**Background**

Restaurants lose much of their waiters' time to walking between kitchen and tables. They need a restaurant delivery robot. Staff load it and choose a table. It drives there by itself, tells the guests by picture and voice that their meal has come, and returns.

**Goals**

- Carry three trays of 10 kg each. Each takes a 300 mm plate, has 180 mm of clear height and can be reached from front and rear.
- Cruise at 1 m/s, and stop within 0.7 m on a dry, level floor with the full load.
- Climb and park on ramps of 1 in 12, and cross door sills of 8 mm.
- Run 10 hours on a charge at an average of 50 W, and recharge within 8 hours.
- Notice people, chair legs, table edges and steps down, and stop when something is touched.

**Constraints**

- Turn on the spot in a 700 mm aisle. Height at most 1,450 mm, so that staff see over it.
- At most 50 kg empty, for two people to lift.
- It must not roll away when switched off, yet staff must be able to wheel it aside by hand, also when it is off.
- An emergency stop to IEC 60947-5-1, within reach of a standing adult.
- Indoor use on hard floors that are mopped wet. Food and drink spilled from the trays must not reach the electrics.
- It uses the operator's existing docks: 29.4 V and 4 A for packs of 25.9 V nominal, with two contacts 40 mm apart and 56 mm above the floor, at the robot's rear, and an infrared beacon.
- 2,000 robots a year, at a production cost of no more than 2,500 US dollars each, tooling included over two years.

## Design

**What the aisle and the load ask for**

I plan for 42 kg empty and 72 kg loaded, or 706 N. A ramp of 1 in 12 then pulls with 72 × 9.81 × 0.083 = 59 N. I cap the speed at 1.2 m/s and set starts and stops to 1.5 m/s², which takes 108 N on the level.

To turn in a 700 mm aisle, the robot has to pivot about its own middle. Two wheels driven at different speeds on a central axle do that. A base of 494 × 516 mm with 85 mm corners sweeps a circle of 611 mm.

**Keeping the driven wheels on the floor**

Two rigid drive wheels between front and rear castors would be cheapest. But when the front castors stand on an 8 mm sill, the axle between the rows rises about 4 mm and the wheels hang in the air. So the body stands on four castors, and each drive wheel sits on a sprung trailing arm with 10 mm of travel each way.

The spring gives 20 N/mm × 8.5 mm = 170 N. It acts half way along the 100 mm arm, so 85 N reaches the wheel. The wheel's own weight and part of the arm's bring the tyre load to 124 N, whatever the trays carry. The castors share the other 458 N, about 115 N each, and are rated at 40 kg.

The pivot lies ahead of the axle and 42 mm above the floor, so pulling presses the tyre down and braking lifts it. With a friction of 0.6:
- pull: 2 × 0.6 × 124 / (1 − 0.6 × 0.42) = 199 N
- braking: 2 × 0.6 × 124 / (1 + 0.6 × 0.42) = 119 N, or 1.65 m/s² loaded

**Motors that fit beside the battery**

Only 85 mm lies between a tyre and the splash guard of the battery bay, and the arm takes 36 mm of it. A gearmotor in line with the axle doesn't fit, so I buy hub motors with 172 mm tyres.

Even a start at 1.5 m/s² on the ramp would need only (108 + 59) / 2 × 0.086 = 7.2 N m a wheel. The motor gives 7 N m rated and 18 N m peak. Top speed needs 133 rpm of its 250.

A spring-applied 5 N m brake in each hub holds 2 × 5 / 0.086 = 116 N, about twice the ramp's pull. A button on the arch's rear lifts both brakes while it is held, also with the robot off.

**A portal, open at both ends**

A single mast behind the trays would close one end and carry each 98 N load on a lever of about 240 mm. Four corner posts would double the covers. Two uprights beside the trays leave front and rear open.

Their feet must stand inside the base's rim, which is 460 mm wide. Above it they step outward to 484 mm. The lowest tray is therefore 392 mm wide and the upper two 422 mm.

The portal leans back 7 degrees. This keeps the head back, so that the front 250 mm of the top tray has open air above it. The trays stay level.

Each upright is a bent 40 × 20 × 2 mm tube of 6063-T6. A push of 150 N on the arch is enough to tip the loaded robot, so the frame hardly sees more. At the upper foot bolt that is 75 N × 870 mm = 65 N m. With the bolt holes taken off, the section modulus is about 1,750 mm³, which gives 37 MPa. That is far below the alloy's yield of about 170 MPa.

**Two steel floors and a low battery**

The base has a 4 mm chassis plate, four turned posts and a 3 mm deck. Laser-cut sheet needs no tooling and puts the castors, arms and portal feet on flat, bolted faces.

The dock's voltage sets the pack at 25.9 V. With 24 Ah it holds 622 Wh. I estimate that 83 % of that is usable, which would give 622 × 0.83 / 50 = 10.3 hours. It hangs between the wheels, from 32 to 108 mm above the floor, and comes out from below.

**Seeing legs, table edges and steps**

A scanner on top of the robot would look over chair legs. I put the lidar in a slot 131 to 154 mm above the floor, open round both front corners for about 195 degrees of view. A depth camera looks up at table edges, and three range sensors look down through the slot for steps.

The front and rear skirts are bumpers. Each floats on rubber mounts, opens a switch after about 2 mm and meets the chassis plate's edge at 4 mm. The robot also backs, away from a sill or into its dock, and a bumper at the front alone would feel nothing there.

**What gets a mould, and what doesn't**

The cost aim decides here. Visible shells have curved surfaces and screw wells, so they are injection moulded: ABS on the base, PC-ABS on portal and head. The uprights' inner and outer covers are symmetrical front to rear, so one mould for each serves both sides. Of the uprights' covers, only the foot covers are handed.

Trays, brackets and bays are cut and folded, and the two upper trays are the same folded part. The arms are forged, because a beam, a lug and an axle seat in one piece would waste much bar stock. The uprights' feet are sawn from an extrusion whose channel already leans 7 degrees.

**Spills**

An upstand of 5 mm runs under the lid's rim, except at the uprights. There, eight 10 mm drains in the deck lead water into the wheel wells. Splash guards stand inboard of the wheels.

**Leads**

Head power and the stop circuit climb in the left upright; Ethernet and the brake release climb in the right. At the neck, power has an M8 plug and data an RJ45, so they can't be crossed. Each motor lead leaves through the axle and rises in a free bow to a clip on a 40 mm post, so the arm's swing only flexes the bow.

**Assembly and service**

1. Castors, arms and motors go on the chassis plate, then posts, battery bay, power board and driver.
2. The deck follows with its sensors and controller, then the uprights.
3. The shells slide on from front and rear past the standing portal. Covers, hatch, lid, arch and head follow.
4. Trays, lidar, battery and skirts come last.

Battery, lidar, castors and drives come out from below. The base's boards are reached from above, once the lowest tray with its brackets and the lid are off; the power board also lies under the hatch.

**Check against the brief**

The model that follows has neither the larger base with its feet nor the contact strips, the side switches, the brakes' mechanical release and the change to the dock contacts asked for below. The castors' stance, the starts at sills, the touch sensing, the speed near people, the strength of trays and brackets, the running time, the wheeling aside with a flat pack and the cost hold up its release.

- Three trays of 10 kg, 300 mm plates: plates met; the smallest tray floor is 384 × 444 mm. The 10 kg aren't shown: the trays' sag and the brackets' bending and twist have to be worked out, with the load at one end.
- Clear height 180 mm: met; 201 mm at the tightest place, under the middle tray's screws.
- Access from both ends: met; the uprights stand at least 390 mm apart.
- Speed 1 m/s: met, 1.2 m/s.
- Stop within 0.7 m: met by calculation, 0.48 m from 1.2 m/s in 0.8 s; to be tested loaded.
- Ramp: pull met, 199 N against 59 N; parking met, also when switched off, 116 N against 59 N. Uphill starts are to be tested. I estimate that the front castors unload at 1.6 to 2.0 m/s² empty, and the slope uses 0.8 of that, so on ramps, which are marked on its map, the controller holds starts to 0.5 m/s². Going down loaded, the tyres' 119 N less the slope's 59 N leaves only 0.8 m/s² for braking. So on ramps it drives at no more than 0.5 m/s and stops at 0.6 m/s², which takes 0.5² / (2 × 0.6) = 0.21 m.
- Sill of 8 mm: not met from rest; with a run-up, to be tested. From rest the front castors need about 247 N, more than the tyres' 199 N. At full speed with 20 kg or more, a slightly higher sill could throw the robot over. So sills are slow zones of 0.3 to 0.5 m/s on its map, and a robot that has stopped against one backs off and takes a run-up. At 0.3 m/s it carries 72 × 0.3² / 2 = 3.2 J loaded, and lifting the front castors by 8 mm takes 458 / 2 × 0.008 = 1.8 J. If the run-up fails, the castors need larger wheels; 75 mm ones take about 180 N from rest.
- 10 hours at 50 W: not shown, as 10.3 hours rest on an estimate. What the pack gives before the robot shuts down, new and aged, has to be measured; if it is too little, the pack must grow.
- Recharge in 8 hours: met; 24 Ah / 4 A = 6 hours, which leaves 2 for the slower end of the charge.
- Sensing: not met for touch; the rest is to be tested. Touch is sensed at the front and rear skirts' ends, but not at their sides or higher up. A side pushed in by 4 mm moves the switches' levers only about 1 mm, so the sides need switches of their own, for turns on the spot. At the rear the dock contacts stand about 0.5 mm proud of the skirt and don't give, so a wall met squarely, or a chair leg in the middle, isn't felt. They have to lie about 4 mm further in, or give by as much, and still meet the dock's. The bumpers' 4 mm can't absorb a stop from speed, so the other sensors must act first. The trays' ends and the uprights' front and rear edges need contact strips, at the cost of more leads. Those on the uprights feel a table top that slips in between two trays. How the strips are fixed, and how their leads get from the trays into the uprights, has to be worked out. Near people the robot must slow to a speed at which a bump does no harm, still to be measured.
- 700 mm aisle: met as drawn, 611 mm; to be checked again with the larger base.
- Height: met, 1,300 mm.
- Mass: met as drawn, 42 kg; the larger base, any ballast and any larger pack have 8 kg to share.
- Wheeling aside when off: met while the pack holds charge. The robot shuts down with a tenth left for this; a truly flat pack leaves the brakes on. For that case they need a mechanical release, still to be designed.
- Emergency stop: reach met, 1,139 mm high; the bought button's conformity to IEC 60947-5-1 is to be confirmed. It sits behind the head, so it is easiest to reach from the rear.
- Spills and mopping: to be tested. The base sheds water but isn't sealed.
- Dock: met as drawn, with contacts 40 mm apart and 56 mm above the floor, rated 30 V and 10 A, and a beacon receiver; to be checked again with the changed contacts.
- Cost: not costed. Shared moulds, folded sheet and bought drives serve it. Parts, assembly and tooling, spread over 4,000 robots, have to be priced against 2,500 US dollars before release.

One more weakness: a level push on the arch of about 25 N empty, or 50 N with 20 kg aboard, already lifts one castor row when the wheels are held. Past that the body leans slowly on its dampers. So that it isn't pushed over onto a guest, the castors must stand further apart in a larger base, with fixed feet round its edge that catch the lean, and if need be with ballast. How far apart, and how high the feet must hang to clear sills and ramps, has to be worked out and push-tested, within the 700 mm aisle and 50 kg.

design.py (build123d, millimetres) builds the pieces and their assembly, and ends with product, the parts list, where each made piece names the folder of its shop programs. Its other words: bodies: what moves as one, the first standing still; joins: how the copies of a body hold; joints: a tree, each at 0 in the pose drawn; holds_by: the pair that keeps a setting, or hand, or load; stops: copies that meet at the end of a range; loops: pins that close a linkage; rolls: how it runs on the floor; springs: their two ends; cables: drawn only; order: each copy with the way it comes from, and how far; show: about six seconds of the product at work; along: threaded on before the wire is fixed; carries: the load of its use; yearly: how many are made in a year; spec: the ratings, loads, sizes and flows of such a product; drives: what moves each axis; tools: tool points with their payload. Part 1 of 5:

FILE: design.py
"""Three-tray restaurant delivery robot. It stands on four castors and drives toward -y on two braked hub motors, each on a sprung and damped trailing arm."""
import functools
import math

from build123d import *


# ---- Base, outside. Rows are (height, inset from the plan at the skirt's lower edge).
BASE_W, BASE_D, BASE_BOW_R, BASE_CORNER_R = 494, 516, 650, 85
BASE_WALL = 3
SKIRT_Z, SLOT_Z, SLOT_TOP, RIM_Z, LID_TOP = 20, 131, 154, 231, 250
SEAM_INSET, RIM_INSET = 10, 17
SKIRT_ROWS = ((SKIRT_Z, 0), (72, 2), (96, 8), (SLOT_Z, SEAM_INSET))
SKIRT_BLEND_R = 25
SHELL_SLOPE = (RIM_INSET - SEAM_INSET) / (RIM_Z - SLOT_Z)
LID_INSET, LID_TAPER, LID_EDGE_R = 20, 26, 28
SKIRT_OPENING, SHELL_OPENING = 26, 32  # insets of the top flanges' inner edges
SLOT_END_Y, SLOT_WALL_Y, SHELF_Y = -157, -145, -130
SKIRT_SPLIT_Y, SHELL_SPLIT_Y, SPLIT_LEAN = 148, 20, 3  # skirt and shell each part into a front and a rear moulding
BUMPER_TRAVEL, BUMPER_GAP = 4, 1  # the skirt floats as a bumper, clear of the shell above it
WINDOW_W, WINDOW_H, WINDOW_Z, WINDOW_LAP = 70, 20, 217, 6
BAND_Z, BAND_KNEE_Z, BAND_TOE_Y = 144, 218, -2  # the silver band that runs rearward from each upright
BAND_END_X, BAND_SCREW_Z, BAND_SCREW_TURN, BAND_PAD, BAND_INSERT_L = 80, 215, 8.5, (12, 1.5), 4  # a screw holds its rear end
SERVICE_FLAT, SERVICE_Z, SERVICE_X = 2.5, 208, 36  # flat for main switch, charge socket, rear sensors and vents
SONAR_X, SENSOR_D, SENSOR_CASE = 45, 16, (20, 22, 11)  # two ultrasonic sensors and the dock beacon's receiver
VENT_Z, VENT_W, VENT_H, VENT_PITCH, VENTS = 162, 4, 32, 10, 7
DAM_INSET, DAM_T, DAM_H = 28, 3.6, 5  # upstand under the lid's rim, which turns spills outward
WELL_D, WELL_WALL, WELL_HOLE = 10, 2.2, 3.8  # screw wells in the mouldings, for M3 with room for shrinkage
SKIRT_WELLS = [(s * 224.5, t * 122) for s in (-1, 1) for t in (-1, 1)]  # they pass outside the tyres
REAR_SKIRT_WELLS = [(s * x, y) for s in (-1, 1) for x, y in ((218, 170), (100, 225))]
SKIRT_HOLE, SKIRT_RIB_T = 4.8, 1.2  # for M4; ribs tie the skirt's wells to its wall
SHELL_WELLS, REAR_SHELL_WELLS = ([(s * x, t * y) for s in (-1, 1) for x, y in ((196, 155), (206, 96))] for t in (-1, 1))
LID_WELLS = [(s * 110, y) for s in (-1, 1) for y in (10, 165)]  # under the lowest tray
ROOF_T, ROOF_INSET, ROOF_SCREWS = 1.5, 19, [(s * x, y) for s in (-1, 1) for x, y in ((90, -200), (165, -160))]
DRAFT, SEAM = 1, 0.2  # usual draft in degrees; gap between covers
SKIRT_COVE_R, SHELL_COVE_R = 1.5, 1  # inside, where the wall meets the top flange; the shell's ends above the window
SHUT_OFF = 3  # the least lean, in degrees, of faces on which a mould's halves shut
GATE_VESTIGE = 0.5  # the most that a trimmed gate stands proud

# ---- Portal frame, in its own coordinates: x across, y rearward, z up along the uprights.
FRAME_Z, FRAME_LEAN = 240, 7
FRAME = Location((0, 0, FRAME_Z), (-FRAME_LEAN, 0, 0))
COVER_WALL, UPRIGHT_T, UPRIGHT_D, UPRIGHT_INNER_D = 2.5, 27, 96, 64
FOOT_X, WIDE_X, NECK_X, SHOULDER_X, PEAK_X = 227, 242, 223, 222, 124
KINKS, KINK_R = (129, 160, 663, 699), 22
COVER_START, FOOT_SEAM, ARCH_SEAM, SHOULDER_Z, ARCH_TOP = -3, 168, 741, 802, 864
SHOULDER_R, PEAK_R = 30, 12
ARCH_UNDERSIDE = ((NECK_X - UPRIGHT_T - 1, 779, 4), (122, 790, 40), (72, 771, 70))  # x, z, radius
RECESS_X, RECESS_FLOOR_X, RECESS_Z, RECESS_R, RECESS_WALL = 114, 84, 784, 28, 3.5
RECESS_LIP, RECESS_LIP_SUNK = 1.5, 2  # the front cover's bevel ends in a square lip, tucked under the silver lining
COVER_SCREW_PAIRS, COVER_SCREW_PITCH = (331, 399, 470, 563), 22
COVER_SCREWS = [(0, 278), *((s * COVER_SCREW_PITCH / 2, z) for z in COVER_SCREW_PAIRS for s in (-1, 1)), (0, 722)]  # y and z; the lowest lies behind a tray bracket
FOOT_COVER_SCREW = (0, 66)  # behind the lowest tray bracket
COVER_EDGE_R, COVER_FIELD, COVER_FIELD_Z = 3, (45, 22), 717  # blend of the inner face's edges, and the sunk field under the arch's seam
ARCH_SCREWS = [(s * x, z) for s in (-1, 1) for x, z in ((128, 832), (178, 806))]
TOP_PLATE_W, TOP_PLATE_D, TOP_PLATE_T, TOP_PLATE_Y = 232, 60, 2, 8
CAP_SCREW_X = 100
STOP_AT, STOP_TILT = (28, 880), 35  # y and z; the stop button faces up and rearward, clear of the head
STOP_SEAT_W, STOP_SEAT_YS, STOP_SEAT_H, STOP_SEAT_ROOT_R = 48, (-3, 44), 29, COVER_WALL / 2
RELEASE_AT = (66, 834)  # x and z of the brakes' release button, under the thumb of a hand on the arch's rear
BOSS_D = 7  # for thread-forming screws

# ---- Head, in its own coordinates: the screen's face is z = 0, y runs up along it.
HEAD_Y, HEAD_Z, HEAD_LEAN = 20, 1168, 13
HEAD = Location((0, HEAD_Y, HEAD_Z), (90 - HEAD_LEAN, 0, 0))
HEAD_W, HEAD_H, HEAD_D, HEAD_R, HEAD_DRAFT, HEAD_BACK_R, HEAD_RIM = 183, 270, 64, 40, 1.5, 5, 1.2
SCREEN_W, SCREEN_H, SCREEN_Y, SCREEN_R = 137, 218, -7, 4  # round the 135.4 x 216.6 active area of a 10.1 inch panel
PANEL_W, PANEL_H, PANEL_T, GLASS_ROOM = 143, 229, 5, 0.3  # the display module behind the bezel
RETAINER_SIZE, RETAINER_OPENING, RETAINER_T, RETAINER_R = (168, 224), (112, 196), 2, 10  # the frame behind the display
RETAINER_SCREWS = [(s * 79, t * 102) for s in (-1, 1) for t in (-1, 0, 1)]
DISPLAY_PAD, DISPLAY_PAD_PITCH, DISPLAY_PAD_GAP = (12, 210), 130, 4  # two foam strips, squeezed by a third
GATE_POCKET_W, GATE_POCKET_DEPTH, GATE_LIP = 24, 0.6, 1  # the bezel's gate lies sunk in its upper edge, behind a lip of the face
FACE_CAMERA = (49, 119)
BUTTON_YS, BUTTON_DEPTH, BUTTON_PANEL_W, BUTTON_PANEL_SUNK = (20, 64), 38, 26, 0.5
CHIN_HOLE_D, CHIN_HOLE_PITCH, CHIN_HOLE_DEPTH = 8, 76, 38
HEAD_SCREWS, BEZEL_BOSS_H = [(s * 79, t * 84) for s in (-1, 1) for t in (-1, 1)], 16
NECK_Y, NECK_PITCH, NECK_BOSS_D, NECK_HOLE_D, NECK_RIB_H, INSERT_L = -80, (75, 26), 10, 20, 25, 8
MODULE_AT, MODULE_SIZE, HEAD_BOARD_AT, HEAD_BOARD_SIZE, HEAD_BOARDS_Z = (12, 50), (100, 70), (0, -30), (80, 46), -53

# ---- Trays: width, depth, y of the middle, height of the underside.
LOW_TRAY, MID_TRAY, TOP_TRAY = (392, 452, 0, 297), (422, 480, -20, 508), (422, 480, -20, 772)
TRAY_T, TRAY_R, SIDE_LIP, END_LIP, LIP_R, MAT_T = 2, 64, 17, 9, 4, 2
BRACKET_T, BRACKET_DROP, BRACKET_REACH, BRACKET_TAB, BRACKET_LEDGE, BRACKET_TIP = 2, 34, 125, 50, 30, 14
BRACKET_SCREW_DROP, BRACKET_PITCH, TRAY_PLAY = 17, (22, 16), 2
TRAY_SCREW_INSET, TRAY_SLOT, TRAY_SCREW_HEAD, TRAY_SCREW_L = 18, (9.5, 5), (8, 0.9), 8  # the slots lie across the robot
PLATE_D, PLATE_H, CLOCHE_D, CLOCHE_H, CLOCHE_RINGS = 296, 20, 252, 69, (28, 52)  # the covered dishes that it carries
DISHES = ((-16, -22, MID_TRAY[3]), (3, -60, TOP_TRAY[3]))

# ---- Frame, inside.
CORE_W, CORE_D, CORE_WALL, CORE_BEND_R, CORE_START, CORE_END = 20, 40, 2, 50, -42, 788
FOOT_L, FOOT_W, FOOT_T, FOOT_WALL, FOOT_TOP, FOOT_Y = 96, 108, 6, 8, -4, -6
FOOT_PITCH, FOOT_PLAY, FOOT_DOWEL_HOLE = (40, 90), 0.6, 4.1
PLUG_L, PLUG_LIP, PLUG_PLAY, PLUG_HOLES, PLUG_THREAD = 40, 2, 0.6, (9, 29), 18  # solid ends of the cores
CROSSBAR_T, CROSSBAR_TOP = 8, 846
HEAD_BRACKET_T, LEDGE_Z, LEDGE_D = 3, 855, 50
HEAD_BRACKET_SCREWS = [(s * x, z) for s in (-1, 1) for x, z in ((36, 789), (90, 825))]
TONGUE_W, TONGUE_Z, LEDGE_END_X = 96, 806, 112
RIVET_NUT_D, RIVET_NUT_HEAD, RIVET_NUT_L = 7, 10, 9  # its head stands through the cover

# ---- Chassis and running gear.
CHASSIS_Z, CHASSIS_T, CHASSIS_INSET = 70, 4, 9.5  # the plate's edge ends the skirt's travel
DECK_Z, DECK_T, DECK_INSET, DECK_FRONT, DECK_REAR = 186, 3, 22, -219, 225
DRAIN_D, DRAINS = 10, [(s * x, y) for s in (-1, 1) for x, y in ((118, -20), (118, 36), (180, -72), (180, 60))]  # round the uprights' feet, over the wheel wells
POST_D, POST_THREAD, POSTS = 16, 16, [(s * 186, t * 110) for s in (-1, 1) for t in (-1, 1)]
TRACK, WHEEL_D, WHEEL_W, HUB_D, WHEEL_ROOM = 380, 172, 50, 140, 8
AXLE_D, AXLE_FLATS, AXLE_BORE, AXLE_REACH = 17, 15, 8, 72
ARM_X, ARM_W, ARM_L, PIVOT_Z, ARM_SWING = 138, 36, 100, 42, 6  # ARM_L: from the pivot to the axle
CASTORS = [(s * 160, t * 180) for t in (-1, 1) for s in (-1, 1)]
BEAM_W, BEAM_Z, PIVOT_BOSS_D, FORGE_DRAFT, FORGE_STOCK = 32, 27, 22, 3, 1
LUG_W, LUG_R, LUG_BOSS_D = 12, 10, 14  # for the damper
CAP_L, CAP_T, CAP_GAP, CAP_PITCH, CAP_THREAD = 52, 10, 0.4, (18, 34), 18
TAIL_REACH = 148  # from the pivot to the bump stop
DAMPER_Y, DAMPER_Z, DAMPER_L = -50, 66, 100  # its lower eye, half way along the arm, and the length between its eyes
SPRING_OD, SPRING_WIRE, SPRING_RATE, SPRING_FREE, SPRING_FITTED = 23, 3, 20, 58.5, 50  # 170 N, which with the wheel's own weight puts 124 N on the tyre
HANGER_T, HANGER_W, HANGER_L, HANGER_PITCH, HANGER_THREAD = 12, 30, 30, 18, 11  # it takes the damper's upper eye
CLEVIS_T, CLEVIS_L, CLEVIS_PLAY, CLEVIS_PITCH = 3, 50, 0.4, 17  # the play, on each side, takes up the scatter of both bends
DOWEL_D, DOWEL_L, DOWEL_PITCH, DOWEL_PLAY, DOWEL_SLOT = 4, 8, 40, 0.02, 5  # one in a hole and one in a slot, they set the wheel's heading
PIN_D, PIN_HEAD_D, PIN_HEAD_H, PIN_TIP = 9.95, 14, 3, 3
LEAD_IN = 0.5

# ---- Electrics in the base.
BATTERY_VOLTS, BATTERY_SOCKET, BATTERY_KEY = 25.9, (-15, 64), (24, 12, 20)  # x and height of its socket, and the boss that holds it
SHEET_T, HAT_FLANGE = 1.5, 20
BATTERY_W, BATTERY_H, BAY_PLAY, BAY_H, BAY_PITCH, PAD_T = 150, 76, 0.5, 39.5, 110, 6
LIDAR_Y, LIDAR_D, LIDAR_H, LIDAR_SEAT, LIDAR_PITCH = -188, 77, 39, (80, 60, 43.5), 40
LAMP_D, LAMP_Z, LAMP_TURN = 5, 137, 50  # the lidar's pilot lamp, turned from straight ahead
CAMERA_SIZE, CAMERA_PITCH, CAMERA_EAR_T, CAMERA_RISE, CAMERA_TILT = (62, 14, 18), 72, 2, 18, 15  # it looks upward, at table edges
FLOOR_SENSOR_SIZE, FLOOR_SENSOR_PITCH, FLOOR_SENSOR_RISE, FLOOR_SENSOR_DIP = (30, 12, 10), 22, 8, 40  # they look down through the lidar slot
FLOOR_TABS = {"left floor": (-178, -194, -20), "middle floor": (0, -221, 0), "right floor": (178, -194, 20)}  # x, y and heading
SWITCH_INSET, SWITCH_TURNS, SWITCH_PRESSED = 22, (8, 12), 2  # the bumpers' switches: round the front's and the rear's bow, their levers lying on the skirts
DRIVER_AT, DRIVER_SIZE, DRIVER_PITCH = (0, 158), (150, 92, 31), (138, 60)
COMPUTER_AT, COMPUTER_SIZE, COMPUTER_PITCH = (0, 80), (150, 100, 38), (138, 70)
BOARD_T, BOARD_R, BOARD_MARGIN = 1.6, 3, 5
POWER_SIZE, POWER_RISE = (140, 130), 10
CONTROLLER_AT, CONTROLLER_SIZE = (0, -145), (100, 60)
SPEAKERS, GRILLE_T = [(s * 72, -128) for s in (-1, 1)], 0.6
DOCK_Y, DOCK_SIZE, DOCK_PITCH, DOCK_NECK = 232, (80, 44, 24), 56, 12
GROMMETS = [(-34, -96), (0, -96), (34, -96), (112, 192), (-104, -112), (104, -112)]  # all in the deck, so that no lead ties the hatch down
HATCH_Y, HATCH_SIZE, HATCH_LAP, HATCH_PITCH = 64, (160, 264), (16, 12), 170  # over the power board and the driver
GASKET_T, GASKET_GAP = 3, 2  # free and squeezed
GUARD_L, GUARD_H, GUARD_STEP = 250, 108, (27, 34)  # splash walls between the wheels and the electrics
LEAD_X, LEAD_CLIP_Y = 90, 94  # the motors' leads
POWER_PLUGS = {"battery": (-50, -53), "drive": (-50, 42), "enable": (-30, 57), "switch": (-10, 57), "socket": (14, 57), "dock": (34, 57), "computer": (62, 34),
               "controller": (4, -57), "stop": (28, -57), "head": (42, -57), "left brake": (-16.5, 35), "right brake": (-6.5, 35), "release": (46, 33),
                "left bumper": (-52, 57), "right bumper": (52, 57)}  # the rear bumper's
CONTROLLER_PLUGS = {"power": (22, 24), "can": (-2, 24), "computer": (-18, 24), "left sonar": (-43, 12), "right sonar": (-43, -2), "beacon": (43, 2),
                    "left floor": (-27, -23), "middle floor": (-13, -23), "right floor": (27, -23), "left bumper": (-43, -14), "right bumper": (43, -12)}
HEAD_PLUGS = {"supply": (-14, -16), "module": (14, 17), "lower button": (-34, -6), "upper button": (-34, 6)}
CLEAR = {3: 3.4, 4: 4.5, 5: 5.5, 6: 6.6}  # clearance holes

# ---- Worked out from the above.
CHASSIS_TOP, DECK_TOP, AXLE_Z = CHASSIS_Z + CHASSIS_T, DECK_Z + DECK_T, WHEEL_D / 2
LIDAR_Z = CHASSIS_Z - SHEET_T + LIDAR_SEAT[2]
SHELL_Z, BOW_Y = SLOT_Z + BUMPER_GAP, BASE_BOW_R - BASE_D / 2  # BOW_Y: the centre of the front's bow
SKIRT_SPLIT, SHELL_SPLIT = (Plane(Location((0, y, z), (SPLIT_LEAN - 90, 0, 0))) for y, z in ((SKIRT_SPLIT_Y, SKIRT_Z), (SHELL_SPLIT_Y, SHELL_Z)))  # they face rearward
LEAN = math.tan(math.radians(FRAME_LEAN))
CORE_GAP = (UPRIGHT_T - CORE_W) / 2
CROSSBAR_Y, HEAD_BRACKET_Y = -CORE_D / 2, -CORE_D / 2 - CROSSBAR_T  # their rear faces
FOOT_BOLTS, CROSSBAR_BOLTS = [CORE_START + d for d in PLUG_HOLES], [CORE_END - d for d in reversed(PLUG_HOLES)]
STOP_SEAT = Location((0, *STOP_AT), (-STOP_TILT, 0, 0))
HEAD_IN_FRAME = FRAME.inverse() * HEAD
UP, DOWN = (Align.CENTER, Align.CENTER, Align.MIN), (Align.CENTER, Align.CENTER, Align.MAX)
SIDES = (-1, 1)


# ---------------------------------------------------------------- units as sold
CASTOR_D = 50  # wheel diameter
CASTOR_W = 20  # tread width
CASTOR_H = 70  # total height, floor to plate top
CASTOR_PL = 60  # plate length
CASTOR_PW = 60  # plate width
CASTOR_PT = 2  # plate thickness
CASTOR_HX = 48  # bolt holes apart, along the plate's length
CASTOR_HY = 48  # bolt holes apart, along its width
CASTOR_HOLE = 6.2  # bolt hole
CASTOR_OFF = 23  # axle behind the swivel axis
CASTOR_HUB = 25  # hub length, between the fork's legs
CASTOR_AXLE = 6  # axle bolt
CASTOR_T = 2  # fork sheet thickness
CASTOR_RACE = 40  # diameter of the swivel bearing
CASTOR_RH = 8  # height of the swivel bearing


def make_castor_plate():
    with BuildPart() as plate:
        with Locations((0, 0, -CASTOR_PT / 2)):
            Box(CASTOR_PL, CASTOR_PW, CASTOR_PT)
        fillet(plate.edges().filter_by(Axis.Z), 2.5 * CASTOR_PT)
        with GridLocations(CASTOR_HX, CASTOR_HY, 2, 2):
            Hole(CASTOR_HOLE / 2)
        with Locations((0, 0, -CASTOR_PT)):  # upper ball race
            Cone(0.36 * CASTOR_RACE, 0.46 * CASTOR_RACE, 0.45 * CASTOR_RH, rotation=(180, 0, 0), align=(Align.CENTER, Align.CENTER, Align.MIN))
        floor = CASTOR_PT + CASTOR_RH + CASTOR_T
        with Locations((0, 0, -floor / 2 - 0.2)):  # king pin, riveted under the fork
            Cylinder(CASTOR_AXLE / 2 + 1, floor + 0.4 - CASTOR_PT)
        with Locations((0, 0, -floor - 0.2)):
            Cone(0.8 * CASTOR_AXLE + 1, 0.6 * CASTOR_AXLE, 0.3 * CASTOR_AXLE, rotation=(180, 0, 0), align=(Align.CENTER, Align.CENTER, Align.MIN))
        Cylinder(0.8 * CASTOR_AXLE, CASTOR_PT, mode=Mode.SUBTRACT)  # the pin's head lies sunk in the plate
    return plate.part


def make_castor_fork():
    top, axle = -CASTOR_PT - CASTOR_RH, CASTOR_D / 2 - CASTOR_H
    with BuildPart() as fork:
        with BuildSketch(Plane.YZ):  # bent sheet: a crown and two legs
            with Locations((0, top - CASTOR_H)):
                RectangleRounded(CASTOR_HUB + 2 * CASTOR_T, 2 * CASTOR_H, 2.5 * CASTOR_T)
                RectangleRounded(CASTOR_HUB, 2 * CASTOR_H - 2 * CASTOR_T, 1.5 * CASTOR_T, mode=Mode.SUBTRACT)
        extrude(amount=2 * CASTOR_D, both=True)
        with BuildSketch(Plane.XZ):  # outline from the side
            with Locations((-CASTOR_OFF, axle)):
                Circle(1.3 * CASTOR_AXLE)
            with Locations((0, top - CASTOR_RH / 2)):
                Rectangle(CASTOR_RACE, CASTOR_RH)
            make_hull()
        extrude(amount=CASTOR_D, both=True, mode=Mode.INTERSECT)
        with Locations((0, 0, top)):  # lower ball race
            Cone(CASTOR_RACE / 2, 0.46 * CASTOR_RACE, 0.5 * CASTOR_RH, align=(Align.CENTER, Align.CENTER, Align.MIN))
        with Locations((0, 0, top)):
            Cylinder(CASTOR_AXLE / 2 + 1.1, 3 * CASTOR_RH, mode=Mode.SUBTRACT)
        with Locations(Location((-CASTOR_OFF, 0, axle), (90, 0, 0))):
            Cylinder(CASTOR_AXLE / 2, CASTOR_HUB + 2 * CASTOR_T + 1.6 * CASTOR_AXLE)
        for side in (-1, 1):  # bolt head and nut
            with BuildSketch(Plane((-CASTOR_OFF, side * (CASTOR_HUB / 2 + CASTOR_T), axle), (1, 0, 0), (0, side, 0))):
                RegularPolygon(0.8 * CASTOR_AXLE, 6, major_radius=False)
            extrude(amount=0.65 * CASTOR_AXLE)
    return fork.part


def make_castor_wheel():
    with BuildPart() as wheel:
        with Locations(Location((-CASTOR_OFF, 0, CASTOR_D / 2 - CASTOR_H), (90, 0, 0))):
            Cylinder(CASTOR_D / 2, CASTOR_W)
        fillet(wheel.edges().filter_by(GeomType.CIRCLE), 0.16 * CASTOR_W)
        for side in (-1, 1):
            with Locations(Location((-CASTOR_OFF, side * CASTOR_W / 2, CASTOR_D / 2 - CASTOR_H), (90, 0, 0))):
                Cylinder(0.38 * CASTOR_D, 0.06 * CASTOR_W, mode=Mode.SUBTRACT)  # the rim lies in from the tread
                Cylinder(0.33 * CASTOR_D, 0.6 * CASTOR_W, mode=Mode.SUBTRACT)
        with Locations(Location((-CASTOR_OFF, 0, CASTOR_D / 2 - CASTOR_H), (90, 0, 0))):
            Cylinder(0.9 * CASTOR_AXLE + 2, CASTOR_HUB - 0.4)
            Cylinder(CASTOR_AXLE / 2 + 0.1, 2 * CASTOR_HUB, mode=Mode.SUBTRACT)
    return wheel.part


EMERGENCY_STOP_D = 22  # threaded body in the hole
EMERGENCY_STOP_COLLAR = 29.5  # collar diameter
EMERGENCY_STOP_COLLAR_H = 11  # collar height
EMERGENCY_STOP_HEAD = 40  # mushroom head diameter
EMERGENCY_STOP_HEAD_H = 19  # head height
EMERGENCY_STOP_RISE = 39  # head's top above the panel, without a key
EMERGENCY_STOP_TRAVEL = 5  # travel to the latch
EMERGENCY_STOP_KEY_D = 0  # lock barrel in the head, 0 for twist release
EMERGENCY_STOP_PANEL = 2  # panel thickness that it is drawn for
EMERGENCY_STOP_MAX_PANEL = 5  # thickest panel
EMERGENCY_STOP_NUT = 29  # fixing ring diameter
EMERGENCY_STOP_NUT_H = 6  # fixing ring height
EMERGENCY_STOP_DEEP = 47  # depth behind the panel's front, without solder tabs
EMERGENCY_STOP_BLOCK_W = 10  # width of one contact block
EMERGENCY_STOP_BLOCK_L = 38  # length of the contact blocks
EMERGENCY_STOP_BLOCKS = 2  # contact blocks side by side
EMERGENCY_STOP_SCREW = 5.5  # head of a terminal screw, turned from behind (0: solder tabs)
EMERGENCY_STOP_TERM_W = 0  # solder tab's width (0: screw terminals)
EMERGENCY_STOP_TERM_T = 0  # solder tab's thickness
EMERGENCY_STOP_TERM_L = 0  # solder tab's length


def make_emergency_stop_body():
    with BuildPart() as body:
        Cylinder(EMERGENCY_STOP_COLLAR / 2, EMERGENCY_STOP_COLLAR_H, align=(Align.CENTER, Align.CENTER, Align.MIN))
        fillet(body.edges().group_by(Axis.Z)[-1], 1.2)
        Cylinder(EMERGENCY_STOP_D / 2, EMERGENCY_STOP_MAX_PANEL + EMERGENCY_STOP_NUT_H + 2, rotation=(180, 0, 0), align=(Align.CENTER, Align.CENTER, Align.MIN))
        with Locations((0, 0, EMERGENCY_STOP_COLLAR_H)):
            Cylinder(0.41 * EMERGENCY_STOP_D + 0.15, 2 * EMERGENCY_STOP_TRAVEL + 2, mode=Mode.SUBTRACT)  # the head's stem slides here
    return body.part


def make_emergency_stop_head():
    with BuildPart() as head:
        with Locations((0, 0, EMERGENCY_STOP_RISE - EMERGENCY_STOP_HEAD_H / 2)):
            Cylinder(EMERGENCY_STOP_HEAD / 2, EMERGENCY_STOP_HEAD_H)
        fillet(head.edges().group_by(Axis.Z)[-1], 0.5 * EMERGENCY_STOP_HEAD_H)
        fillet(head.edges().group_by(Axis.Z)[0], 1.5)
        with Locations((0, 0, EMERGENCY_STOP_COLLAR_H - 0.8)):
            Cylinder(0.41 * EMERGENCY_STOP_D, EMERGENCY_STOP_RISE - EMERGENCY_STOP_COLLAR_H - 2, align=(Align.CENTER, Align.CENTER, Align.MIN))
        if EMERGENCY_STOP_KEY_D:
            with Locations((0, 0, EMERGENCY_STOP_RISE - 1)):
                Cylinder(EMERGENCY_STOP_KEY_D / 2, 5, align=(Align.CENTER, Align.CENTER, Align.MIN))
            with Locations((0, 0, EMERGENCY_STOP_RISE + 4)):
                Box(2, 0.55 * EMERGENCY_STOP_KEY_D, 6, mode=Mode.SUBTRACT)  # keyway
        else:
            with BuildSketch(Plane.XY.offset(EMERGENCY_STOP_RISE)):  # arrows that show the way to turn
                for a in (0, 120, 240):
                    SlotArc(CenterArc((0, 0), 0.19 * EMERGENCY_STOP_HEAD, a, 60), 0.035 * EMERGENCY_STOP_HEAD)
                    with Locations(Location((0.19 * EMERGENCY_STOP_HEAD * math.cos(math.radians(a)), 0.19 * EMERGENCY_STOP_HEAD * math.sin(math.radians(a)), 0), (0, 0, a + 30))):
                        RegularPolygon(0.07 * EMERGENCY_STOP_HEAD, 3)
            extrude(amount=-0.7, mode=Mode.SUBTRACT)
    return head.part


def make_emergency_stop_nut():
    with BuildPart() as nut:
        with Locations((0, 0, -EMERGENCY_STOP_PANEL - EMERGENCY_STOP_NUT_H / 2)):
            Cylinder(EMERGENCY_STOP_NUT / 2, EMERGENCY_STOP_NUT_H)
            with PolarLocations(EMERGENCY_STOP_NUT / 2, 12):
                Cylinder(0.05 * EMERGENCY_STOP_NUT, EMERGENCY_STOP_NUT_H, mode=Mode.SUBTRACT)
            Cylinder(EMERGENCY_STOP_D / 2, EMERGENCY_STOP_NUT_H, mode=Mode.SUBTRACT)
    return nut.part


def make_emergency_stop_contacts():
    top = -EMERGENCY_STOP_MAX_PANEL - EMERGENCY_STOP_NUT_H - 2
    with BuildPart() as contacts:
        with Locations((0, 0, top - 3)):
            Box(EMERGENCY_STOP_COLLAR, EMERGENCY_STOP_COLLAR, 6)  # coupling on the body's end
        fillet(contacts.edges().filter_by(Axis.Z), 2)
        with Locations((0, 0, (top - 6 - EMERGENCY_STOP_DEEP) / 2)):
            with GridLocations(EMERGENCY_STOP_BLOCK_W, 0, EMERGENCY_STOP_BLOCKS, 1):
                Box(EMERGENCY_STOP_BLOCK_W - 0.3, EMERGENCY_STOP_BLOCK_L, EMERGENCY_STOP_DEEP + top - 6)
        if EMERGENCY_STOP_SCREW:
            with GridLocations(EMERGENCY_STOP_BLOCK_W, EMERGENCY_STOP_BLOCK_L, EMERGENCY_STOP_BLOCKS, 2):
                with Locations((0, 0, 8 - EMERGENCY_STOP_DEEP)):
                    Box(4.5, 12, 4.5, mode=Mode.SUBTRACT)  # the wire goes in at the block's end
            with GridLocations(EMERGENCY_STOP_BLOCK_W, EMERGENCY_STOP_BLOCK_L - 10, EMERGENCY_STOP_BLOCKS, 2):
                with Locations((0, 0, -EMERGENCY_STOP_DEEP)):
                    Cylinder(EMERGENCY_STOP_SCREW / 2 + 0.5, 6, mode=Mode.SUBTRACT)
                with Locations((0, 0, 2.2 - EMERGENCY_STOP_DEEP)):
                    Cylinder(EMERGENCY_STOP_SCREW / 2, 2.4)  # terminal screw, sunk
                with Locations((0, 0, 1 - EMERGENCY_STOP_DEEP)):
                    Box(EMERGENCY_STOP_SCREW, 1, 1.6, mode=Mode.SUBTRACT)
        else:
            with Locations((0, 0, -EMERGENCY_STOP_DEEP - EMERGENCY_STOP_TERM_L / 2)):
                with GridLocations(EMERGENCY_STOP_BLOCK_W, EMERGENCY_STOP_BLOCK_L - 1.6 * EMERGENCY_STOP_TERM_W, EMERGENCY_STOP_BLOCKS, 2):
                    Box(EMERGENCY_STOP_TERM_W, EMERGENCY_STOP_TERM_T, EMERGENCY_STOP_TERM_L)
    return contacts.part


SIDE_BUTTON_BARREL = 16  # barrel thread, major diameter
SIDE_BUTTON_HEAD = 18  # head diameter
SIDE_BUTTON_HEAD_H = 2  # head height
SIDE_BUTTON_BUTTON = 12  # button diameter
SIDE_BUTTON_RAISE = 0.3  # how far the button stands above the head
SIDE_BUTTON_TRAVEL = 2.5  # button travel
SIDE_BUTTON_THREAD_L = 15  # threaded length behind the panel's front
SIDE_BUTTON_DEPTH = 26  # depth behind the panel's front, without the tabs
SIDE_BUTTON_TABS = [[-4.0, 0], [0, 0], [4.0, 0]]  # tabs' places, x and y
SIDE_BUTTON_TAB_L = 7  # tab length
SIDE_BUTTON_NUT = 18  # nut across flats
SIDE_BUTTON_PANEL = 2  # panel thickness for which the nut is drawn
SIDE_BUTTON_RING = []  # diameter of the light ring, on lit sizes


def make_side_button_body():
    with BuildPart() as body:
        with Locations((0, 0, SIDE_BUTTON_HEAD_H / 2)):
            Cylinder(SIDE_BUTTON_HEAD / 2, SIDE_BUTTON_HEAD_H)
        chamfer(body.edges().sort_by(Axis.Z)[-1], 0.8)
        with Locations((0, 0, -SIDE_BUTTON_THREAD_L / 2)):
            Cylinder(SIDE_BUTTON_BARREL / 2, SIDE_BUTTON_THREAD_L)
        with Locations((0, 0, -SIDE_BUTTON_DEPTH / 2)):
            Cylinder(SIDE_BUTTON_BARREL / 2 - 1, SIDE_BUTTON_DEPTH)  # plastic switch block
        with Locations(*[(x, y, -SIDE_BUTTON_DEPTH - SIDE_BUTTON_TAB_L / 2) for x, y in SIDE_BUTTON_TABS]):
            Box(0.5, 2.2 if SIDE_BUTTON_BARREL < 14 else 2.8, SIDE_BUTTON_TAB_L)
        with Locations(*[Location((x, y, -SIDE_BUTTON_DEPTH - SIDE_BUTTON_TAB_L + 2), (0, 90, 0)) for x, y in SIDE_BUTTON_TABS]):
            Cylinder(0.6, 1, mode=Mode.SUBTRACT)
        for ring in SIDE_BUTTON_RING:  # light ring round the button
            with Locations((0, 0, SIDE_BUTTON_HEAD_H)):
                Cylinder(ring / 2, 0.5, mode=Mode.SUBTRACT)
        with Locations((0, 0, SIDE_BUTTON_HEAD_H - 2.6 - SIDE_BUTTON_TRAVEL)):
            Cylinder(SIDE_BUTTON_BUTTON / 2 + 0.1, 9, align=(Align.CENTER, Align.CENTER, Align.MIN), mode=Mode.SUBTRACT)
    return body.part


def make_side_button_button():
    with BuildPart() as button:
        with Locations((0, 0, SIDE_BUTTON_HEAD_H - 2.5)):
            Cylinder(SIDE_BUTTON_BUTTON / 2, 2.5 + SIDE_BUTTON_RAISE, align=(Align.CENTER, Align.CENTER, Align.MIN))
        fillet(button.edges().sort_by(Axis.Z)[-1], 0.25)
    return button.part


def make_side_button_nut():
    with BuildPart() as nut:
        with BuildSketch(Plane.XY.offset(-SIDE_BUTTON_PANEL)):
            RegularPolygon(SIDE_BUTTON_NUT / 2, 6, major_radius=False)
            Circle(SIDE_BUTTON_BARREL / 2 + 0.04, mode=Mode.SUBTRACT)
        extrude(amount=-3)
    return nut.part


MAIN_SWITCH_BARREL = 19  # barrel thread, major diameter
MAIN_SWITCH_HEAD = 22  # head diameter
MAIN_SWITCH_HEAD_H = 2  # head height
MAIN_SWITCH_BUTTON = 14.5  # button diameter
MAIN_SWITCH_RAISE = 0.3  # how far the button stands above the head
MAIN_SWITCH_TRAVEL = 2.5  # button travel
MAIN_SWITCH_THREAD_L = 16  # threaded length behind the panel's front
MAIN_SWITCH_DEPTH = 30  # depth behind the panel's front, without the tabs
MAIN_SWITCH_TABS = [[-4.75, 0], [0, 0], [4.75, 0]]  # tabs' places, x and y
MAIN_SWITCH_TAB_L = 7  # tab length
MAIN_SWITCH_NUT = 22  # nut across flats
MAIN_SWITCH_PANEL = 2  # panel thickness for which the nut is drawn
MAIN_SWITCH_RING = []  # diameter of the light ring, on lit sizes


def make_main_switch_body():
    with BuildPart() as body:
        with Locations((0, 0, MAIN_SWITCH_HEAD_H / 2)):
            Cylinder(MAIN_SWITCH_HEAD / 2, MAIN_SWITCH_HEAD_H)
        chamfer(body.edges().sort_by(Axis.Z)[-1], 0.8)
        with Locations((0, 0, -MAIN_SWITCH_THREAD_L / 2)):
            Cylinder(MAIN_SWITCH_BARREL / 2, MAIN_SWITCH_THREAD_L)
        with Locations((0, 0, -MAIN_SWITCH_DEPTH / 2)):
            Cylinder(MAIN_SWITCH_BARREL / 2 - 1, MAIN_SWITCH_DEPTH)  # plastic switch block
        with Locations(*[(x, y, -MAIN_SWITCH_DEPTH - MAIN_SWITCH_TAB_L / 2) for x, y in MAIN_SWITCH_TABS]):
            Box(0.5, 2.2 if MAIN_SWITCH_BARREL < 14 else 2.8, MAIN_SWITCH_TAB_L)
        with Locations(*[Location((x, y, -MAIN_SWITCH_DEPTH - MAIN_SWITCH_TAB_L + 2), (0, 90, 0)) for x, y in MAIN_SWITCH_TABS]):
            Cylinder(0.6, 1, mode=Mode.SUBTRACT)
        for ring in MAIN_SWITCH_RING:  # light ring round the button
            with Locations((0, 0, MAIN_SWITCH_HEAD_H)):
                Cylinder(ring / 2, 0.5, mode=Mode.SUBTRACT)
        with Locations((0, 0, MAIN_SWITCH_HEAD_H - 2.6 - MAIN_SWITCH_TRAVEL)):
            Cylinder(MAIN_SWITCH_BUTTON / 2 + 0.1, 9, align=(Align.CENTER, Align.CENTER, Align.MIN), mode=Mode.SUBTRACT)
    return body.part


def make_main_switch_button():
    with BuildPart() as button:
        with Locations((0, 0, MAIN_SWITCH_HEAD_H - 2.5)):
            Cylinder(MAIN_SWITCH_BUTTON / 2, 2.5 + MAIN_SWITCH_RAISE, align=(Align.CENTER, Align.CENTER, Align.MIN))
        fillet(button.edges().sort_by(Axis.Z)[-1], 0.25)
    return button.part


def make_main_switch_nut():
    with BuildPart() as nut:
        with BuildSketch(Plane.XY.offset(-MAIN_SWITCH_PANEL)):
            RegularPolygon(MAIN_SWITCH_NUT / 2, 6, major_radius=False)
            Circle(MAIN_SWITCH_BARREL / 2 + 0.04, mode=Mode.SUBTRACT)
        extrude(amount=-3)
    return nut.part


DC_PANEL_SOCKET_PIN = 2.45  # centre pin
DC_PANEL_SOCKET_MOUTH = 6.3  # opening for the plug
DC_PANEL_SOCKET_FLANGE = 13.8  # flange diameter
DC_PANEL_SOCKET_FLANGE_H = 2  # flange height
DC_PANEL_SOCKET_NECK = 12  # major diameter of the neck's thread
DC_PANEL_SOCKET_FLATS = 11  # across the neck's two flats
DC_PANEL_SOCKET_LEN = 14  # neck length behind the panel's front
DC_PANEL_SOCKET_DEEP = 10  # depth that the plug enters
DC_PANEL_SOCKET_PANEL = 2  # panel thickness as drawn
DC_PANEL_SOCKET_NUT = 14  # nut, across flats
DC_PANEL_SOCKET_NUT_H = 4.3  # nut height
DC_PANEL_SOCKET_TAGS = [[0, 0], [0, -4], [0, 4]]  # solder tags, as [x, y]: centre pin, sleeve, switch
DC_PANEL_SOCKET_TAG = [2.2, 0.4, 4.5]  # tag: width, thickness, length


def make_dc_panel_socket_body():
    with BuildPart() as body:
        Cylinder(DC_PANEL_SOCKET_NECK / 2, DC_PANEL_SOCKET_LEN, align=(Align.CENTER, Align.CENTER, Align.MAX))
        Box(DC_PANEL_SOCKET_NECK, DC_PANEL_SOCKET_FLATS, 2 * DC_PANEL_SOCKET_LEN, mode=Mode.INTERSECT)  # two flats keep it from turning
        Cylinder(DC_PANEL_SOCKET_FLANGE / 2, DC_PANEL_SOCKET_FLANGE_H, align=(Align.CENTER, Align.CENTER, Align.MIN))
        chamfer(body.edges().group_by(Axis.Z)[-1], 0.5)
        with Locations((0, 0, DC_PANEL_SOCKET_FLANGE_H)):
            Cylinder(DC_PANEL_SOCKET_MOUTH / 2, DC_PANEL_SOCKET_DEEP, align=(Align.CENTER, Align.CENTER, Align.MAX), mode=Mode.SUBTRACT)
    return body.part


def make_dc_panel_socket_metal():
    wide, thick, long = DC_PANEL_SOCKET_TAG
    with BuildPart() as metal:
        with Locations((0, 0, DC_PANEL_SOCKET_FLANGE_H - DC_PANEL_SOCKET_DEEP)):
            Cylinder(DC_PANEL_SOCKET_PIN / 2, DC_PANEL_SOCKET_DEEP - 1, align=(Align.CENTER, Align.CENTER, Align.MIN))
        fillet(metal.edges().group_by(Axis.Z)[-1], 0.3 * DC_PANEL_SOCKET_PIN)
        for x, y in DC_PANEL_SOCKET_TAGS:
            with Locations((x, y, -DC_PANEL_SOCKET_LEN - long / 2)):
                Box(wide, thick, long)
            with Locations(Location((x, y, -DC_PANEL_SOCKET_LEN - 0.65 * long), (90, 0, 0))):
                Cylinder(0.28 * wide, 2, mode=Mode.SUBTRACT)  # wire eye
    return metal.part


def make_dc_panel_socket_nut():
    with BuildPart() as nut:
        with BuildSketch(Plane.XY.offset(-DC_PANEL_SOCKET_PANEL)):
            RegularPolygon(DC_PANEL_SOCKET_NUT / 2, 6, major_radius=False, rotation=30)
            Circle(DC_PANEL_SOCKET_NECK / 2 + 0.02, mode=Mode.SUBTRACT)
        extrude(amount=-DC_PANEL_SOCKET_NUT_H)
    return nut.part


SPEAKER_W = 52  # frame's width, both ways
SPEAKER_DEEP = 32  # depth behind the flange
SPEAKER_CUT = 48  # cut-out
SPEAKER_PITCH = 42  # between the screw holes, both ways
SPEAKER_HOLE = 3.4  # screw hole
SPEAKER_TRAY = 18  # basket depth
SPEAKER_MAG = 40  # magnet diameter
SPEAKER_MAG_T = 8  # magnet thickness
SPEAKER_MAG_ID = 20  # magnet's hole
SPEAKER_PLATE = 3  # thickness of each steel plate at the magnet


def make_speaker_frame():
    a, b = SPEAKER_CUT / 2 - 1.5, min(SPEAKER_MAG / 2 + 3, SPEAKER_CUT / 2 - 2)
    with BuildPart() as frame:
        with BuildSketch(Plane.XZ):  # 0.8 mm sheet, pressed to a bowl
            with BuildLine():
                Polyline((0, -SPEAKER_TRAY), (b, -SPEAKER_TRAY), (a + 0.9, 0), (a + 0.9, 0.8), (a, 0.8), (b - 0.9, -SPEAKER_TRAY + 0.8), (0, -SPEAKER_TRAY + 0.8), close=True)
            make_face()
        revolve(axis=Axis.Z)
        with PolarLocations((a + b) / 2, 4):
            with Locations((0, 0, -SPEAKER_TRAY * 0.48)):
                Box(12, SPEAKER_CUT * 0.42, SPEAKER_TRAY * 0.5, mode=Mode.SUBTRACT)  # windows behind the cone
        with BuildSketch():
            with BuildSketch(mode=Mode.PRIVATE) as rounds:
                Circle(SPEAKER_W / 2)
                with GridLocations(SPEAKER_PITCH, SPEAKER_PITCH, 2, 2):
                    Circle(SPEAKER_HOLE)
            make_hull(rounds.sketch.edges())
            Circle(a, mode=Mode.SUBTRACT)
            with GridLocations(SPEAKER_PITCH, SPEAKER_PITCH, 2, 2):
                Circle(SPEAKER_HOLE / 2, mode=Mode.SUBTRACT)
        extrude(amount=0.8)
        with Locations((0, 0, -SPEAKER_TRAY), (0, 0, -SPEAKER_TRAY - SPEAKER_PLATE - SPEAKER_MAG_T)):
            Cylinder(SPEAKER_MAG / 2 - 1, SPEAKER_PLATE, align=(Align.CENTER, Align.CENTER, Align.MAX))
        with Locations((0, 0, -SPEAKER_TRAY)):
            Cylinder(SPEAKER_MAG_ID / 2 - 2, SPEAKER_DEEP - SPEAKER_TRAY, align=(Align.CENTER, Align.CENTER, Align.MAX))  # the pole
    return frame.part


def make_speaker_magnet():
    with BuildPart() as magnet:
        with Locations((0, 0, -SPEAKER_TRAY - SPEAKER_PLATE)):
            Cylinder(SPEAKER_MAG / 2, SPEAKER_MAG_T, align=(Align.CENTER, Align.CENTER, Align.MAX))
            Cylinder(SPEAKER_MAG_ID / 2, SPEAKER_MAG_T, align=(Align.CENTER, Align.CENTER, Align.MAX), mode=Mode.SUBTRACT)
        chamfer(magnet.edges().filter_by(GeomType.CIRCLE), 0.5)
    return magnet.part


def make_speaker_cone():
    a, c, low, roll = SPEAKER_CUT / 2 - 1.5, SPEAKER_MAG_ID / 2 - 1.4, -SPEAKER_TRAY + 2.5, 0.08 * SPEAKER_W
    with BuildPart() as cone:
        with BuildSketch(Plane.XZ):  # edge, half-round roll, cone and dust cap: one curve drawn twice, 0.4 mm apart
            with BuildLine():
                for z in (0.8, 1.2):
                    Line((a + 1.5, z), (a - 0.5, z))
                    ThreePointArc((a - 0.5, z), (a - 0.5 - roll / 2, z + 0.35 * roll), (a - 0.5 - roll, z))
                    Line((a - 0.5 - roll, z), (c, low + z))
                    ThreePointArc((c, low + z), (c / 2, low + z + 0.26 * c), (0, low + z + 0.35 * c))
                Line((a + 1.5, 0.8), (a + 1.5, 1.2))
                Line((0, low + 0.35 * c + 0.8), (0, low + 0.35 * c + 1.2))
            make_face()
        revolve(axis=Axis.Z)
        with BuildSketch(Plane.XY.offset(0.8)):  # the card ring that holds the edge down
            Circle(SPEAKER_W / 2 - 0.5)
            Circle(a + 0.5, mode=Mode.SUBTRACT)
            with GridLocations(SPEAKER_PITCH, SPEAKER_PITCH, 2, 2):
                Circle(SPEAKER_HOLE, mode=Mode.SUBTRACT)
        extrude(amount=1.2)
    return cone.part


def make_speaker_terminals():
    inner = SPEAKER_MAG / 2 - 0.9
    long = min(SPEAKER_CUT / 2 - 0.8, SPEAKER_MAG / 2 + 8) - inner  # so that the tags pass the cut-out
    with BuildPart() as terminals:
        with Locations((0, -inner, -SPEAKER_TRAY)):
            Box(10, 2.8, 1, align=(Align.CENTER, Align.MAX, Align.MAX))  # fibre board under the bowl's floor
        with Locations((-3, -inner, -SPEAKER_TRAY - 1), (3, -inner, -SPEAKER_TRAY - 1)):
            Box(2.4, long, 0.5, align=(Align.CENTER, Align.MAX, Align.MAX))
    return terminals.part


BUFFER_D = 25  # diameter at the product
BUFFER_D2 = 21  # diameter at the floor
BUFFER_H = 10  # height of the foot, without the stud
BUFFER_STUD = 6  # stud thread: M
BUFFER_L = 18  # stud length
BUFFER_PLATE = 2  # plate thickness


def make_buffer_stud():
    with BuildPart() as stud:
        with Locations((0, 0, BUFFER_L / 2)):
            Cylinder(BUFFER_STUD / 2, BUFFER_L)
        chamfer(stud.edges().group_by(Axis.Z)[-1], BUFFER_STUD * 0.1)
        with Locations((0, 0, -BUFFER_PLATE / 2)):
            Cylinder(BUFFER_D / 2 - 1, BUFFER_PLATE)
    return stud.part


def make_buffer_foot():
    with BuildPart() as foot:
        with Locations((0, 0, -BUFFER_H / 2)):
            Cone(BUFFER_D2 / 2, BUFFER_D / 2, BUFFER_H)
        fillet(foot.edges().group_by(Axis.Z)[0], 0.06 * BUFFER_D)
        with Locations((0, 0, -BUFFER_PLATE / 2)):
            Cylinder(BUFFER_D / 2 - 1, BUFFER_PLATE, mode=Mode.SUBTRACT)  # rubber reaches round the plate's edge
    return foot.part


FLANGED_BUSH_BORE = 10  # shaft diameter
FLANGED_BUSH_OD = 12  # housing bore
FLANGED_BUSH_L = 10  # length in all, flange included
FLANGED_BUSH_FLANGE = 18  # flange diameter

FLANGED_BUSH_T = 1  # flange thickness
FLANGED_BUSH_CH = 0.8  # length of the lead-in outside


def make_flanged_bush_bush():
    with BuildPart() as bush:
        with Locations((0, 0, FLANGED_BUSH_T - FLANGED_BUSH_L)):
            Cylinder(FLANGED_BUSH_OD / 2, FLANGED_BUSH_L, align=(Align.CENTER, Align.CENTER, Align.MIN))
        chamfer(bush.edges().filter_by(GeomType.CIRCLE).sort_by(Axis.Z)[0], FLANGED_BUSH_CH, FLANGED_BUSH_CH * math.tan(math.radians(30)), reference=bush.faces().filter_by(GeomType.CYLINDER)[0])
        Cylinder(FLANGED_BUSH_FLANGE / 2, FLANGED_BUSH_T, align=(Align.CENTER, Align.CENTER, Align.MIN))
        Cylinder(FLANGED_BUSH_BORE / 2, 3 * FLANGED_BUSH_L, mode=Mode.SUBTRACT)
        rims = bush.edges().filter_by(GeomType.CIRCLE)
        chamfer(rims.group_by(Axis.Z)[-1].sort_by(SortBy.RADIUS)[0], 0.3 * FLANGED_BUSH_T)
        fillet(rims.group_by(Axis.Z)[-1].sort_by(SortBy.RADIUS)[-1], 0.2 * FLANGED_BUSH_T)
    return bush.part


EXTERNAL_CIRCLIP_T = 1  # ring thickness
EXTERNAL_CIRCLIP_LUG = 3.3  # height of the lugs, across the ring
EXTERNAL_CIRCLIP_B = 1.8  # ring's width opposite the gap
EXTERNAL_CIRCLIP_HOLE = 1.5  # plier holes
EXTERNAL_CIRCLIP_WIDE = 3.0  # width of a lug, along the ring
EXTERNAL_CIRCLIP_GROOVE = 9.6  # groove diameter
EXTERNAL_CIRCLIP_GAP = 2.4  # gap between the lugs, fitted


def make_external_circlip_ring():
    inner = EXTERNAL_CIRCLIP_GROOVE / 2  # it sits on the groove's floor
    across = EXTERNAL_CIRCLIP_GAP / 2 + EXTERNAL_CIRCLIP_WIDE / 2  # from the middle to a plier hole
    with BuildPart() as ring:
        with BuildSketch() as flat:
            with Locations((0, 0.2 * EXTERNAL_CIRCLIP_B)):
                Circle(inner + 0.8 * EXTERNAL_CIRCLIP_B)  # off centre: the ring thins towards its lugs
            with Locations((-across, -0.6 * inner), (across, -0.6 * inner)):
                Rectangle(EXTERNAL_CIRCLIP_WIDE, inner + EXTERNAL_CIRCLIP_LUG, align=(Align.CENTER, Align.MAX))
            Circle(inner + EXTERNAL_CIRCLIP_LUG, mode=Mode.INTERSECT)
            Circle(inner, mode=Mode.SUBTRACT)
            Rectangle(EXTERNAL_CIRCLIP_GAP, inner + 2 * EXTERNAL_CIRCLIP_LUG, align=(Align.CENTER, Align.MAX), mode=Mode.SUBTRACT)
            fillet(flat.vertices(), 0.15 * EXTERNAL_CIRCLIP_B)
            down = math.sqrt((inner + EXTERNAL_CIRCLIP_LUG - EXTERNAL_CIRCLIP_HOLE) ** 2 - across**2)
            with Locations((-across, -down), (across, -down)):
                Circle(EXTERNAL_CIRCLIP_HOLE / 2, mode=Mode.SUBTRACT)  # for the pliers
        extrude(amount=EXTERNAL_CIRCLIP_T)
    return ring.part


PILLAR_M = 3  # both threads, major diameter
PILLAR_PITCH = 0.5  # thread pitch
PILLAR_L = 10  # length of the hexagon, the height that it gives
PILLAR_STUD = 6  # stud length
PILLAR_AF = 5.5  # width across flats
PILLAR_DEPTH = 6  # female thread depth
LEAD_POST_M = 4  # both threads, major diameter
LEAD_POST_PITCH = 0.7  # thread pitch
LEAD_POST_L = 40  # length of the hexagon, which holds a motor lead's clip above the axle's travel
LEAD_POST_STUD = 8  # stud length
LEAD_POST_AF = 7  # width across flats
LEAD_POST_DEPTH = 8  # female thread depth


def hexagon_standoff(d, pitch, length, stud, flats, depth):
    up, down = (Align.CENTER, Align.CENTER, Align.MIN), (Align.CENTER, Align.CENTER, Align.MAX)
    with BuildPart() as standoff:
        Cylinder(0.59 * flats, length, align=up)
        chamfer(standoff.edges().filter_by(GeomType.CIRCLE), 0.08 * flats)  # turned ends, which cut the hexagon's corners
        with BuildSketch():
            RegularPolygon(flats / 2, 6, major_radius=False, rotation=30)
        extrude(amount=length, mode=Mode.INTERSECT)
        with Locations((0, 0, length)):
            Cylinder(d / 2, depth, align=down, mode=Mode.SUBTRACT)  # female thread, at its major diameter
        Cylinder(d / 2 - 0.65 * pitch, 1.5 * pitch, align=down)  # undercut
        with Locations((0, 0, -1.5 * pitch)):
            Cylinder(d / 2, stud - 1.5 * pitch, align=down)  # stud
        chamfer(standoff.edges().group_by(Axis.Z)[0], 0.6 * pitch)
    return standoff.part


def make_pillar_standoff():
    return hexagon_standoff(PILLAR_M, PILLAR_PITCH, PILLAR_L, PILLAR_STUD, PILLAR_AF, PILLAR_DEPTH)


def make_lead_post():
    return hexagon_standoff(LEAD_POST_M, LEAD_POST_PITCH, LEAD_POST_L, LEAD_POST_STUD, LEAD_POST_AF, LEAD_POST_DEPTH)


RUBBER_GROMMET_HOLE = 20  # hole in the panel
RUBBER_GROMMET_T = 3  # panel thickness
RUBBER_GROMMET_BORE = 15  # bore, for the cable
RUBBER_GROMMET_OD = 25  # flange diameter
RUBBER_GROMMET_F = 2  # flange thickness, each side
RUBBER_GROMMET_H = 7  # height over all
RUBBER_GROMMET_SKIN = 0  # skin that closes the bore at the outer face, 0 if open


def make_rubber_grommet_grommet():
    with BuildPart() as grommet:
        with Locations((0, 0, RUBBER_GROMMET_F / 2), (0, 0, -RUBBER_GROMMET_T - RUBBER_GROMMET_F / 2)):
            Cylinder(RUBBER_GROMMET_OD / 2, RUBBER_GROMMET_F)
        fillet(grommet.edges(), 0.4 * RUBBER_GROMMET_F)
        with Locations((0, 0, -RUBBER_GROMMET_T / 2)):
            Cylinder(RUBBER_GROMMET_HOLE / 2, RUBBER_GROMMET_T)  # the groove that the panel sits in
        with Locations((0, 0, RUBBER_GROMMET_F - RUBBER_GROMMET_SKIN)):
            Cylinder(RUBBER_GROMMET_BORE / 2, RUBBER_GROMMET_H - RUBBER_GROMMET_SKIN, align=(Align.CENTER, Align.CENTER, Align.MAX), mode=Mode.SUBTRACT)
        rims = grommet.edges().filter_by(GeomType.CIRCLE).filter_by(lambda e: abs(e.radius - RUBBER_GROMMET_BORE / 2) < 0.01).sort_by(Axis.Z)
        fillet(rims[:1] if RUBBER_GROMMET_SKIN else rims, 0.2 * RUBBER_GROMMET_F)
    return grommet.part


P_CLIP_NYLON_D = 7  # diameter of the cable or bundle that it holds
P_CLIP_NYLON_W = 10  # width of the band
P_CLIP_NYLON_T = 1.2  # thickness of the band
P_CLIP_NYLON_BEND = 1  # inner radius of the upper leg's bend
P_CLIP_NYLON_HOLE = 4.4  # screw hole
P_CLIP_NYLON_HX = 11.5  # from the cable's axis to the screw
P_CLIP_NYLON_END = 16.5  # from the cable's axis to the legs' end


def make_p_clip_nylon_band():
    r, b = P_CLIP_NYLON_D / 2 + P_CLIP_NYLON_T / 2, P_CLIP_NYLON_BEND + P_CLIP_NYLON_T / 2  # to the middle of the band: the loop, the upper leg's bend
    zl, zu = r + P_CLIP_NYLON_T / 2, 1.5 * P_CLIP_NYLON_T + 0.2
    fall = math.asin((zl - zu - b) / (r + b))
    xb = (r + b) * math.cos(fall)
    deg = math.degrees(fall)
    with BuildPart() as band:
        with BuildLine(Plane.XZ) as path:
            Line((P_CLIP_NYLON_END, P_CLIP_NYLON_T / 2), (0, P_CLIP_NYLON_T / 2))
            CenterArc((0, zl), r, -90, -270 - deg)
            CenterArc((xb, zu + b), b, 180 - deg, 90 + deg)
            Line((xb, zu), (P_CLIP_NYLON_END, zu))
        with BuildSketch(Plane(origin=(P_CLIP_NYLON_END, 0, P_CLIP_NYLON_T / 2), x_dir=(0, 1, 0), z_dir=(-1, 0, 0))):
            Rectangle(P_CLIP_NYLON_W, P_CLIP_NYLON_T)
        sweep(path=path.line)
        with Locations((P_CLIP_NYLON_HX, 0)):
            Cylinder(P_CLIP_NYLON_HOLE / 2, 10, mode=Mode.SUBTRACT)
        fillet(band.edges().filter_by(Axis.Z).group_by(Axis.X)[-1], 0.4 * P_CLIP_NYLON_W)  # the legs' rounded ends
    return band.part


SHOULDER_SCREW_D = 8  # shoulder diameter, h8
SHOULDER_SCREW_L = 12  # shoulder length, +0.25 / 0
SHOULDER_SCREW_M = 6  # thread, major diameter
SHOULDER_SCREW_PITCH = 1  # thread pitch
SHOULDER_SCREW_B = 11  # thread length below the shoulder, neck included
SHOULDER_SCREW_NECK = 4.58  # neck diameter between thread and shoulder
SHOULDER_SCREW_NECKW = 2.6  # neck length, without thread
SHOULDER_SCREW_RELIEF = 2  # grinding relief under the head, where the shoulder doesn't guide
SHOULDER_SCREW_HEAD = 13  # head diameter
SHOULDER_SCREW_K = 5.5  # head height
SHOULDER_SCREW_HEX = 4  # hexagon socket, across flats
SHOULDER_SCREW_SOCKET = 3.3  # socket depth


def make_shoulder_screw():
    with BuildPart() as screw:
        with Locations((0, 0, SHOULDER_SCREW_L + SHOULDER_SCREW_K)):
            Cylinder(SHOULDER_SCREW_HEAD / 2, SHOULDER_SCREW_K, align=DOWN)
        chamfer(screw.edges().group_by(Axis.Z)[-1], 0.04 * SHOULDER_SCREW_HEAD)
        with BuildSketch(Plane.XY.offset(SHOULDER_SCREW_L + SHOULDER_SCREW_K)):
            RegularPolygon(SHOULDER_SCREW_HEX / 2, 6, major_radius=False)
        extrude(amount=-SHOULDER_SCREW_SOCKET, mode=Mode.SUBTRACT)
        with Locations((0, 0, SHOULDER_SCREW_L)):
            Cylinder(0.47 * SHOULDER_SCREW_D, SHOULDER_SCREW_RELIEF, align=DOWN)
        with Locations((0, 0, SHOULDER_SCREW_L - SHOULDER_SCREW_RELIEF)):
            Cylinder(SHOULDER_SCREW_D / 2, SHOULDER_SCREW_L - SHOULDER_SCREW_RELIEF, align=DOWN)  # the ground shoulder
        chamfer(screw.edges().group_by(Axis.Z)[0], 0.03 * SHOULDER_SCREW_D)
        Cylinder(SHOULDER_SCREW_NECK / 2, SHOULDER_SCREW_NECKW, align=DOWN)
        with Locations((0, 0, -SHOULDER_SCREW_NECKW)):
            Cylinder(SHOULDER_SCREW_M / 2, SHOULDER_SCREW_B - SHOULDER_SCREW_NECKW, align=DOWN)  # the thread, at its major diameter
        chamfer(screw.edges().group_by(Axis.Z)[0], 0.6 * SHOULDER_SCREW_PITCH)
    return screw.part


BUMPER_SWITCH_L = 27.8  # body length
BUMPER_SWITCH_H = 15.9  # body height
BUMPER_SWITCH_T = 10.3  # body thickness
BUMPER_SWITCH_HOLE = 3.1  # mounting holes
BUMPER_SWITCH_HOLES = [(-11.1, 5.15), (11.1, -5.15)]  # their places, from the body's middle
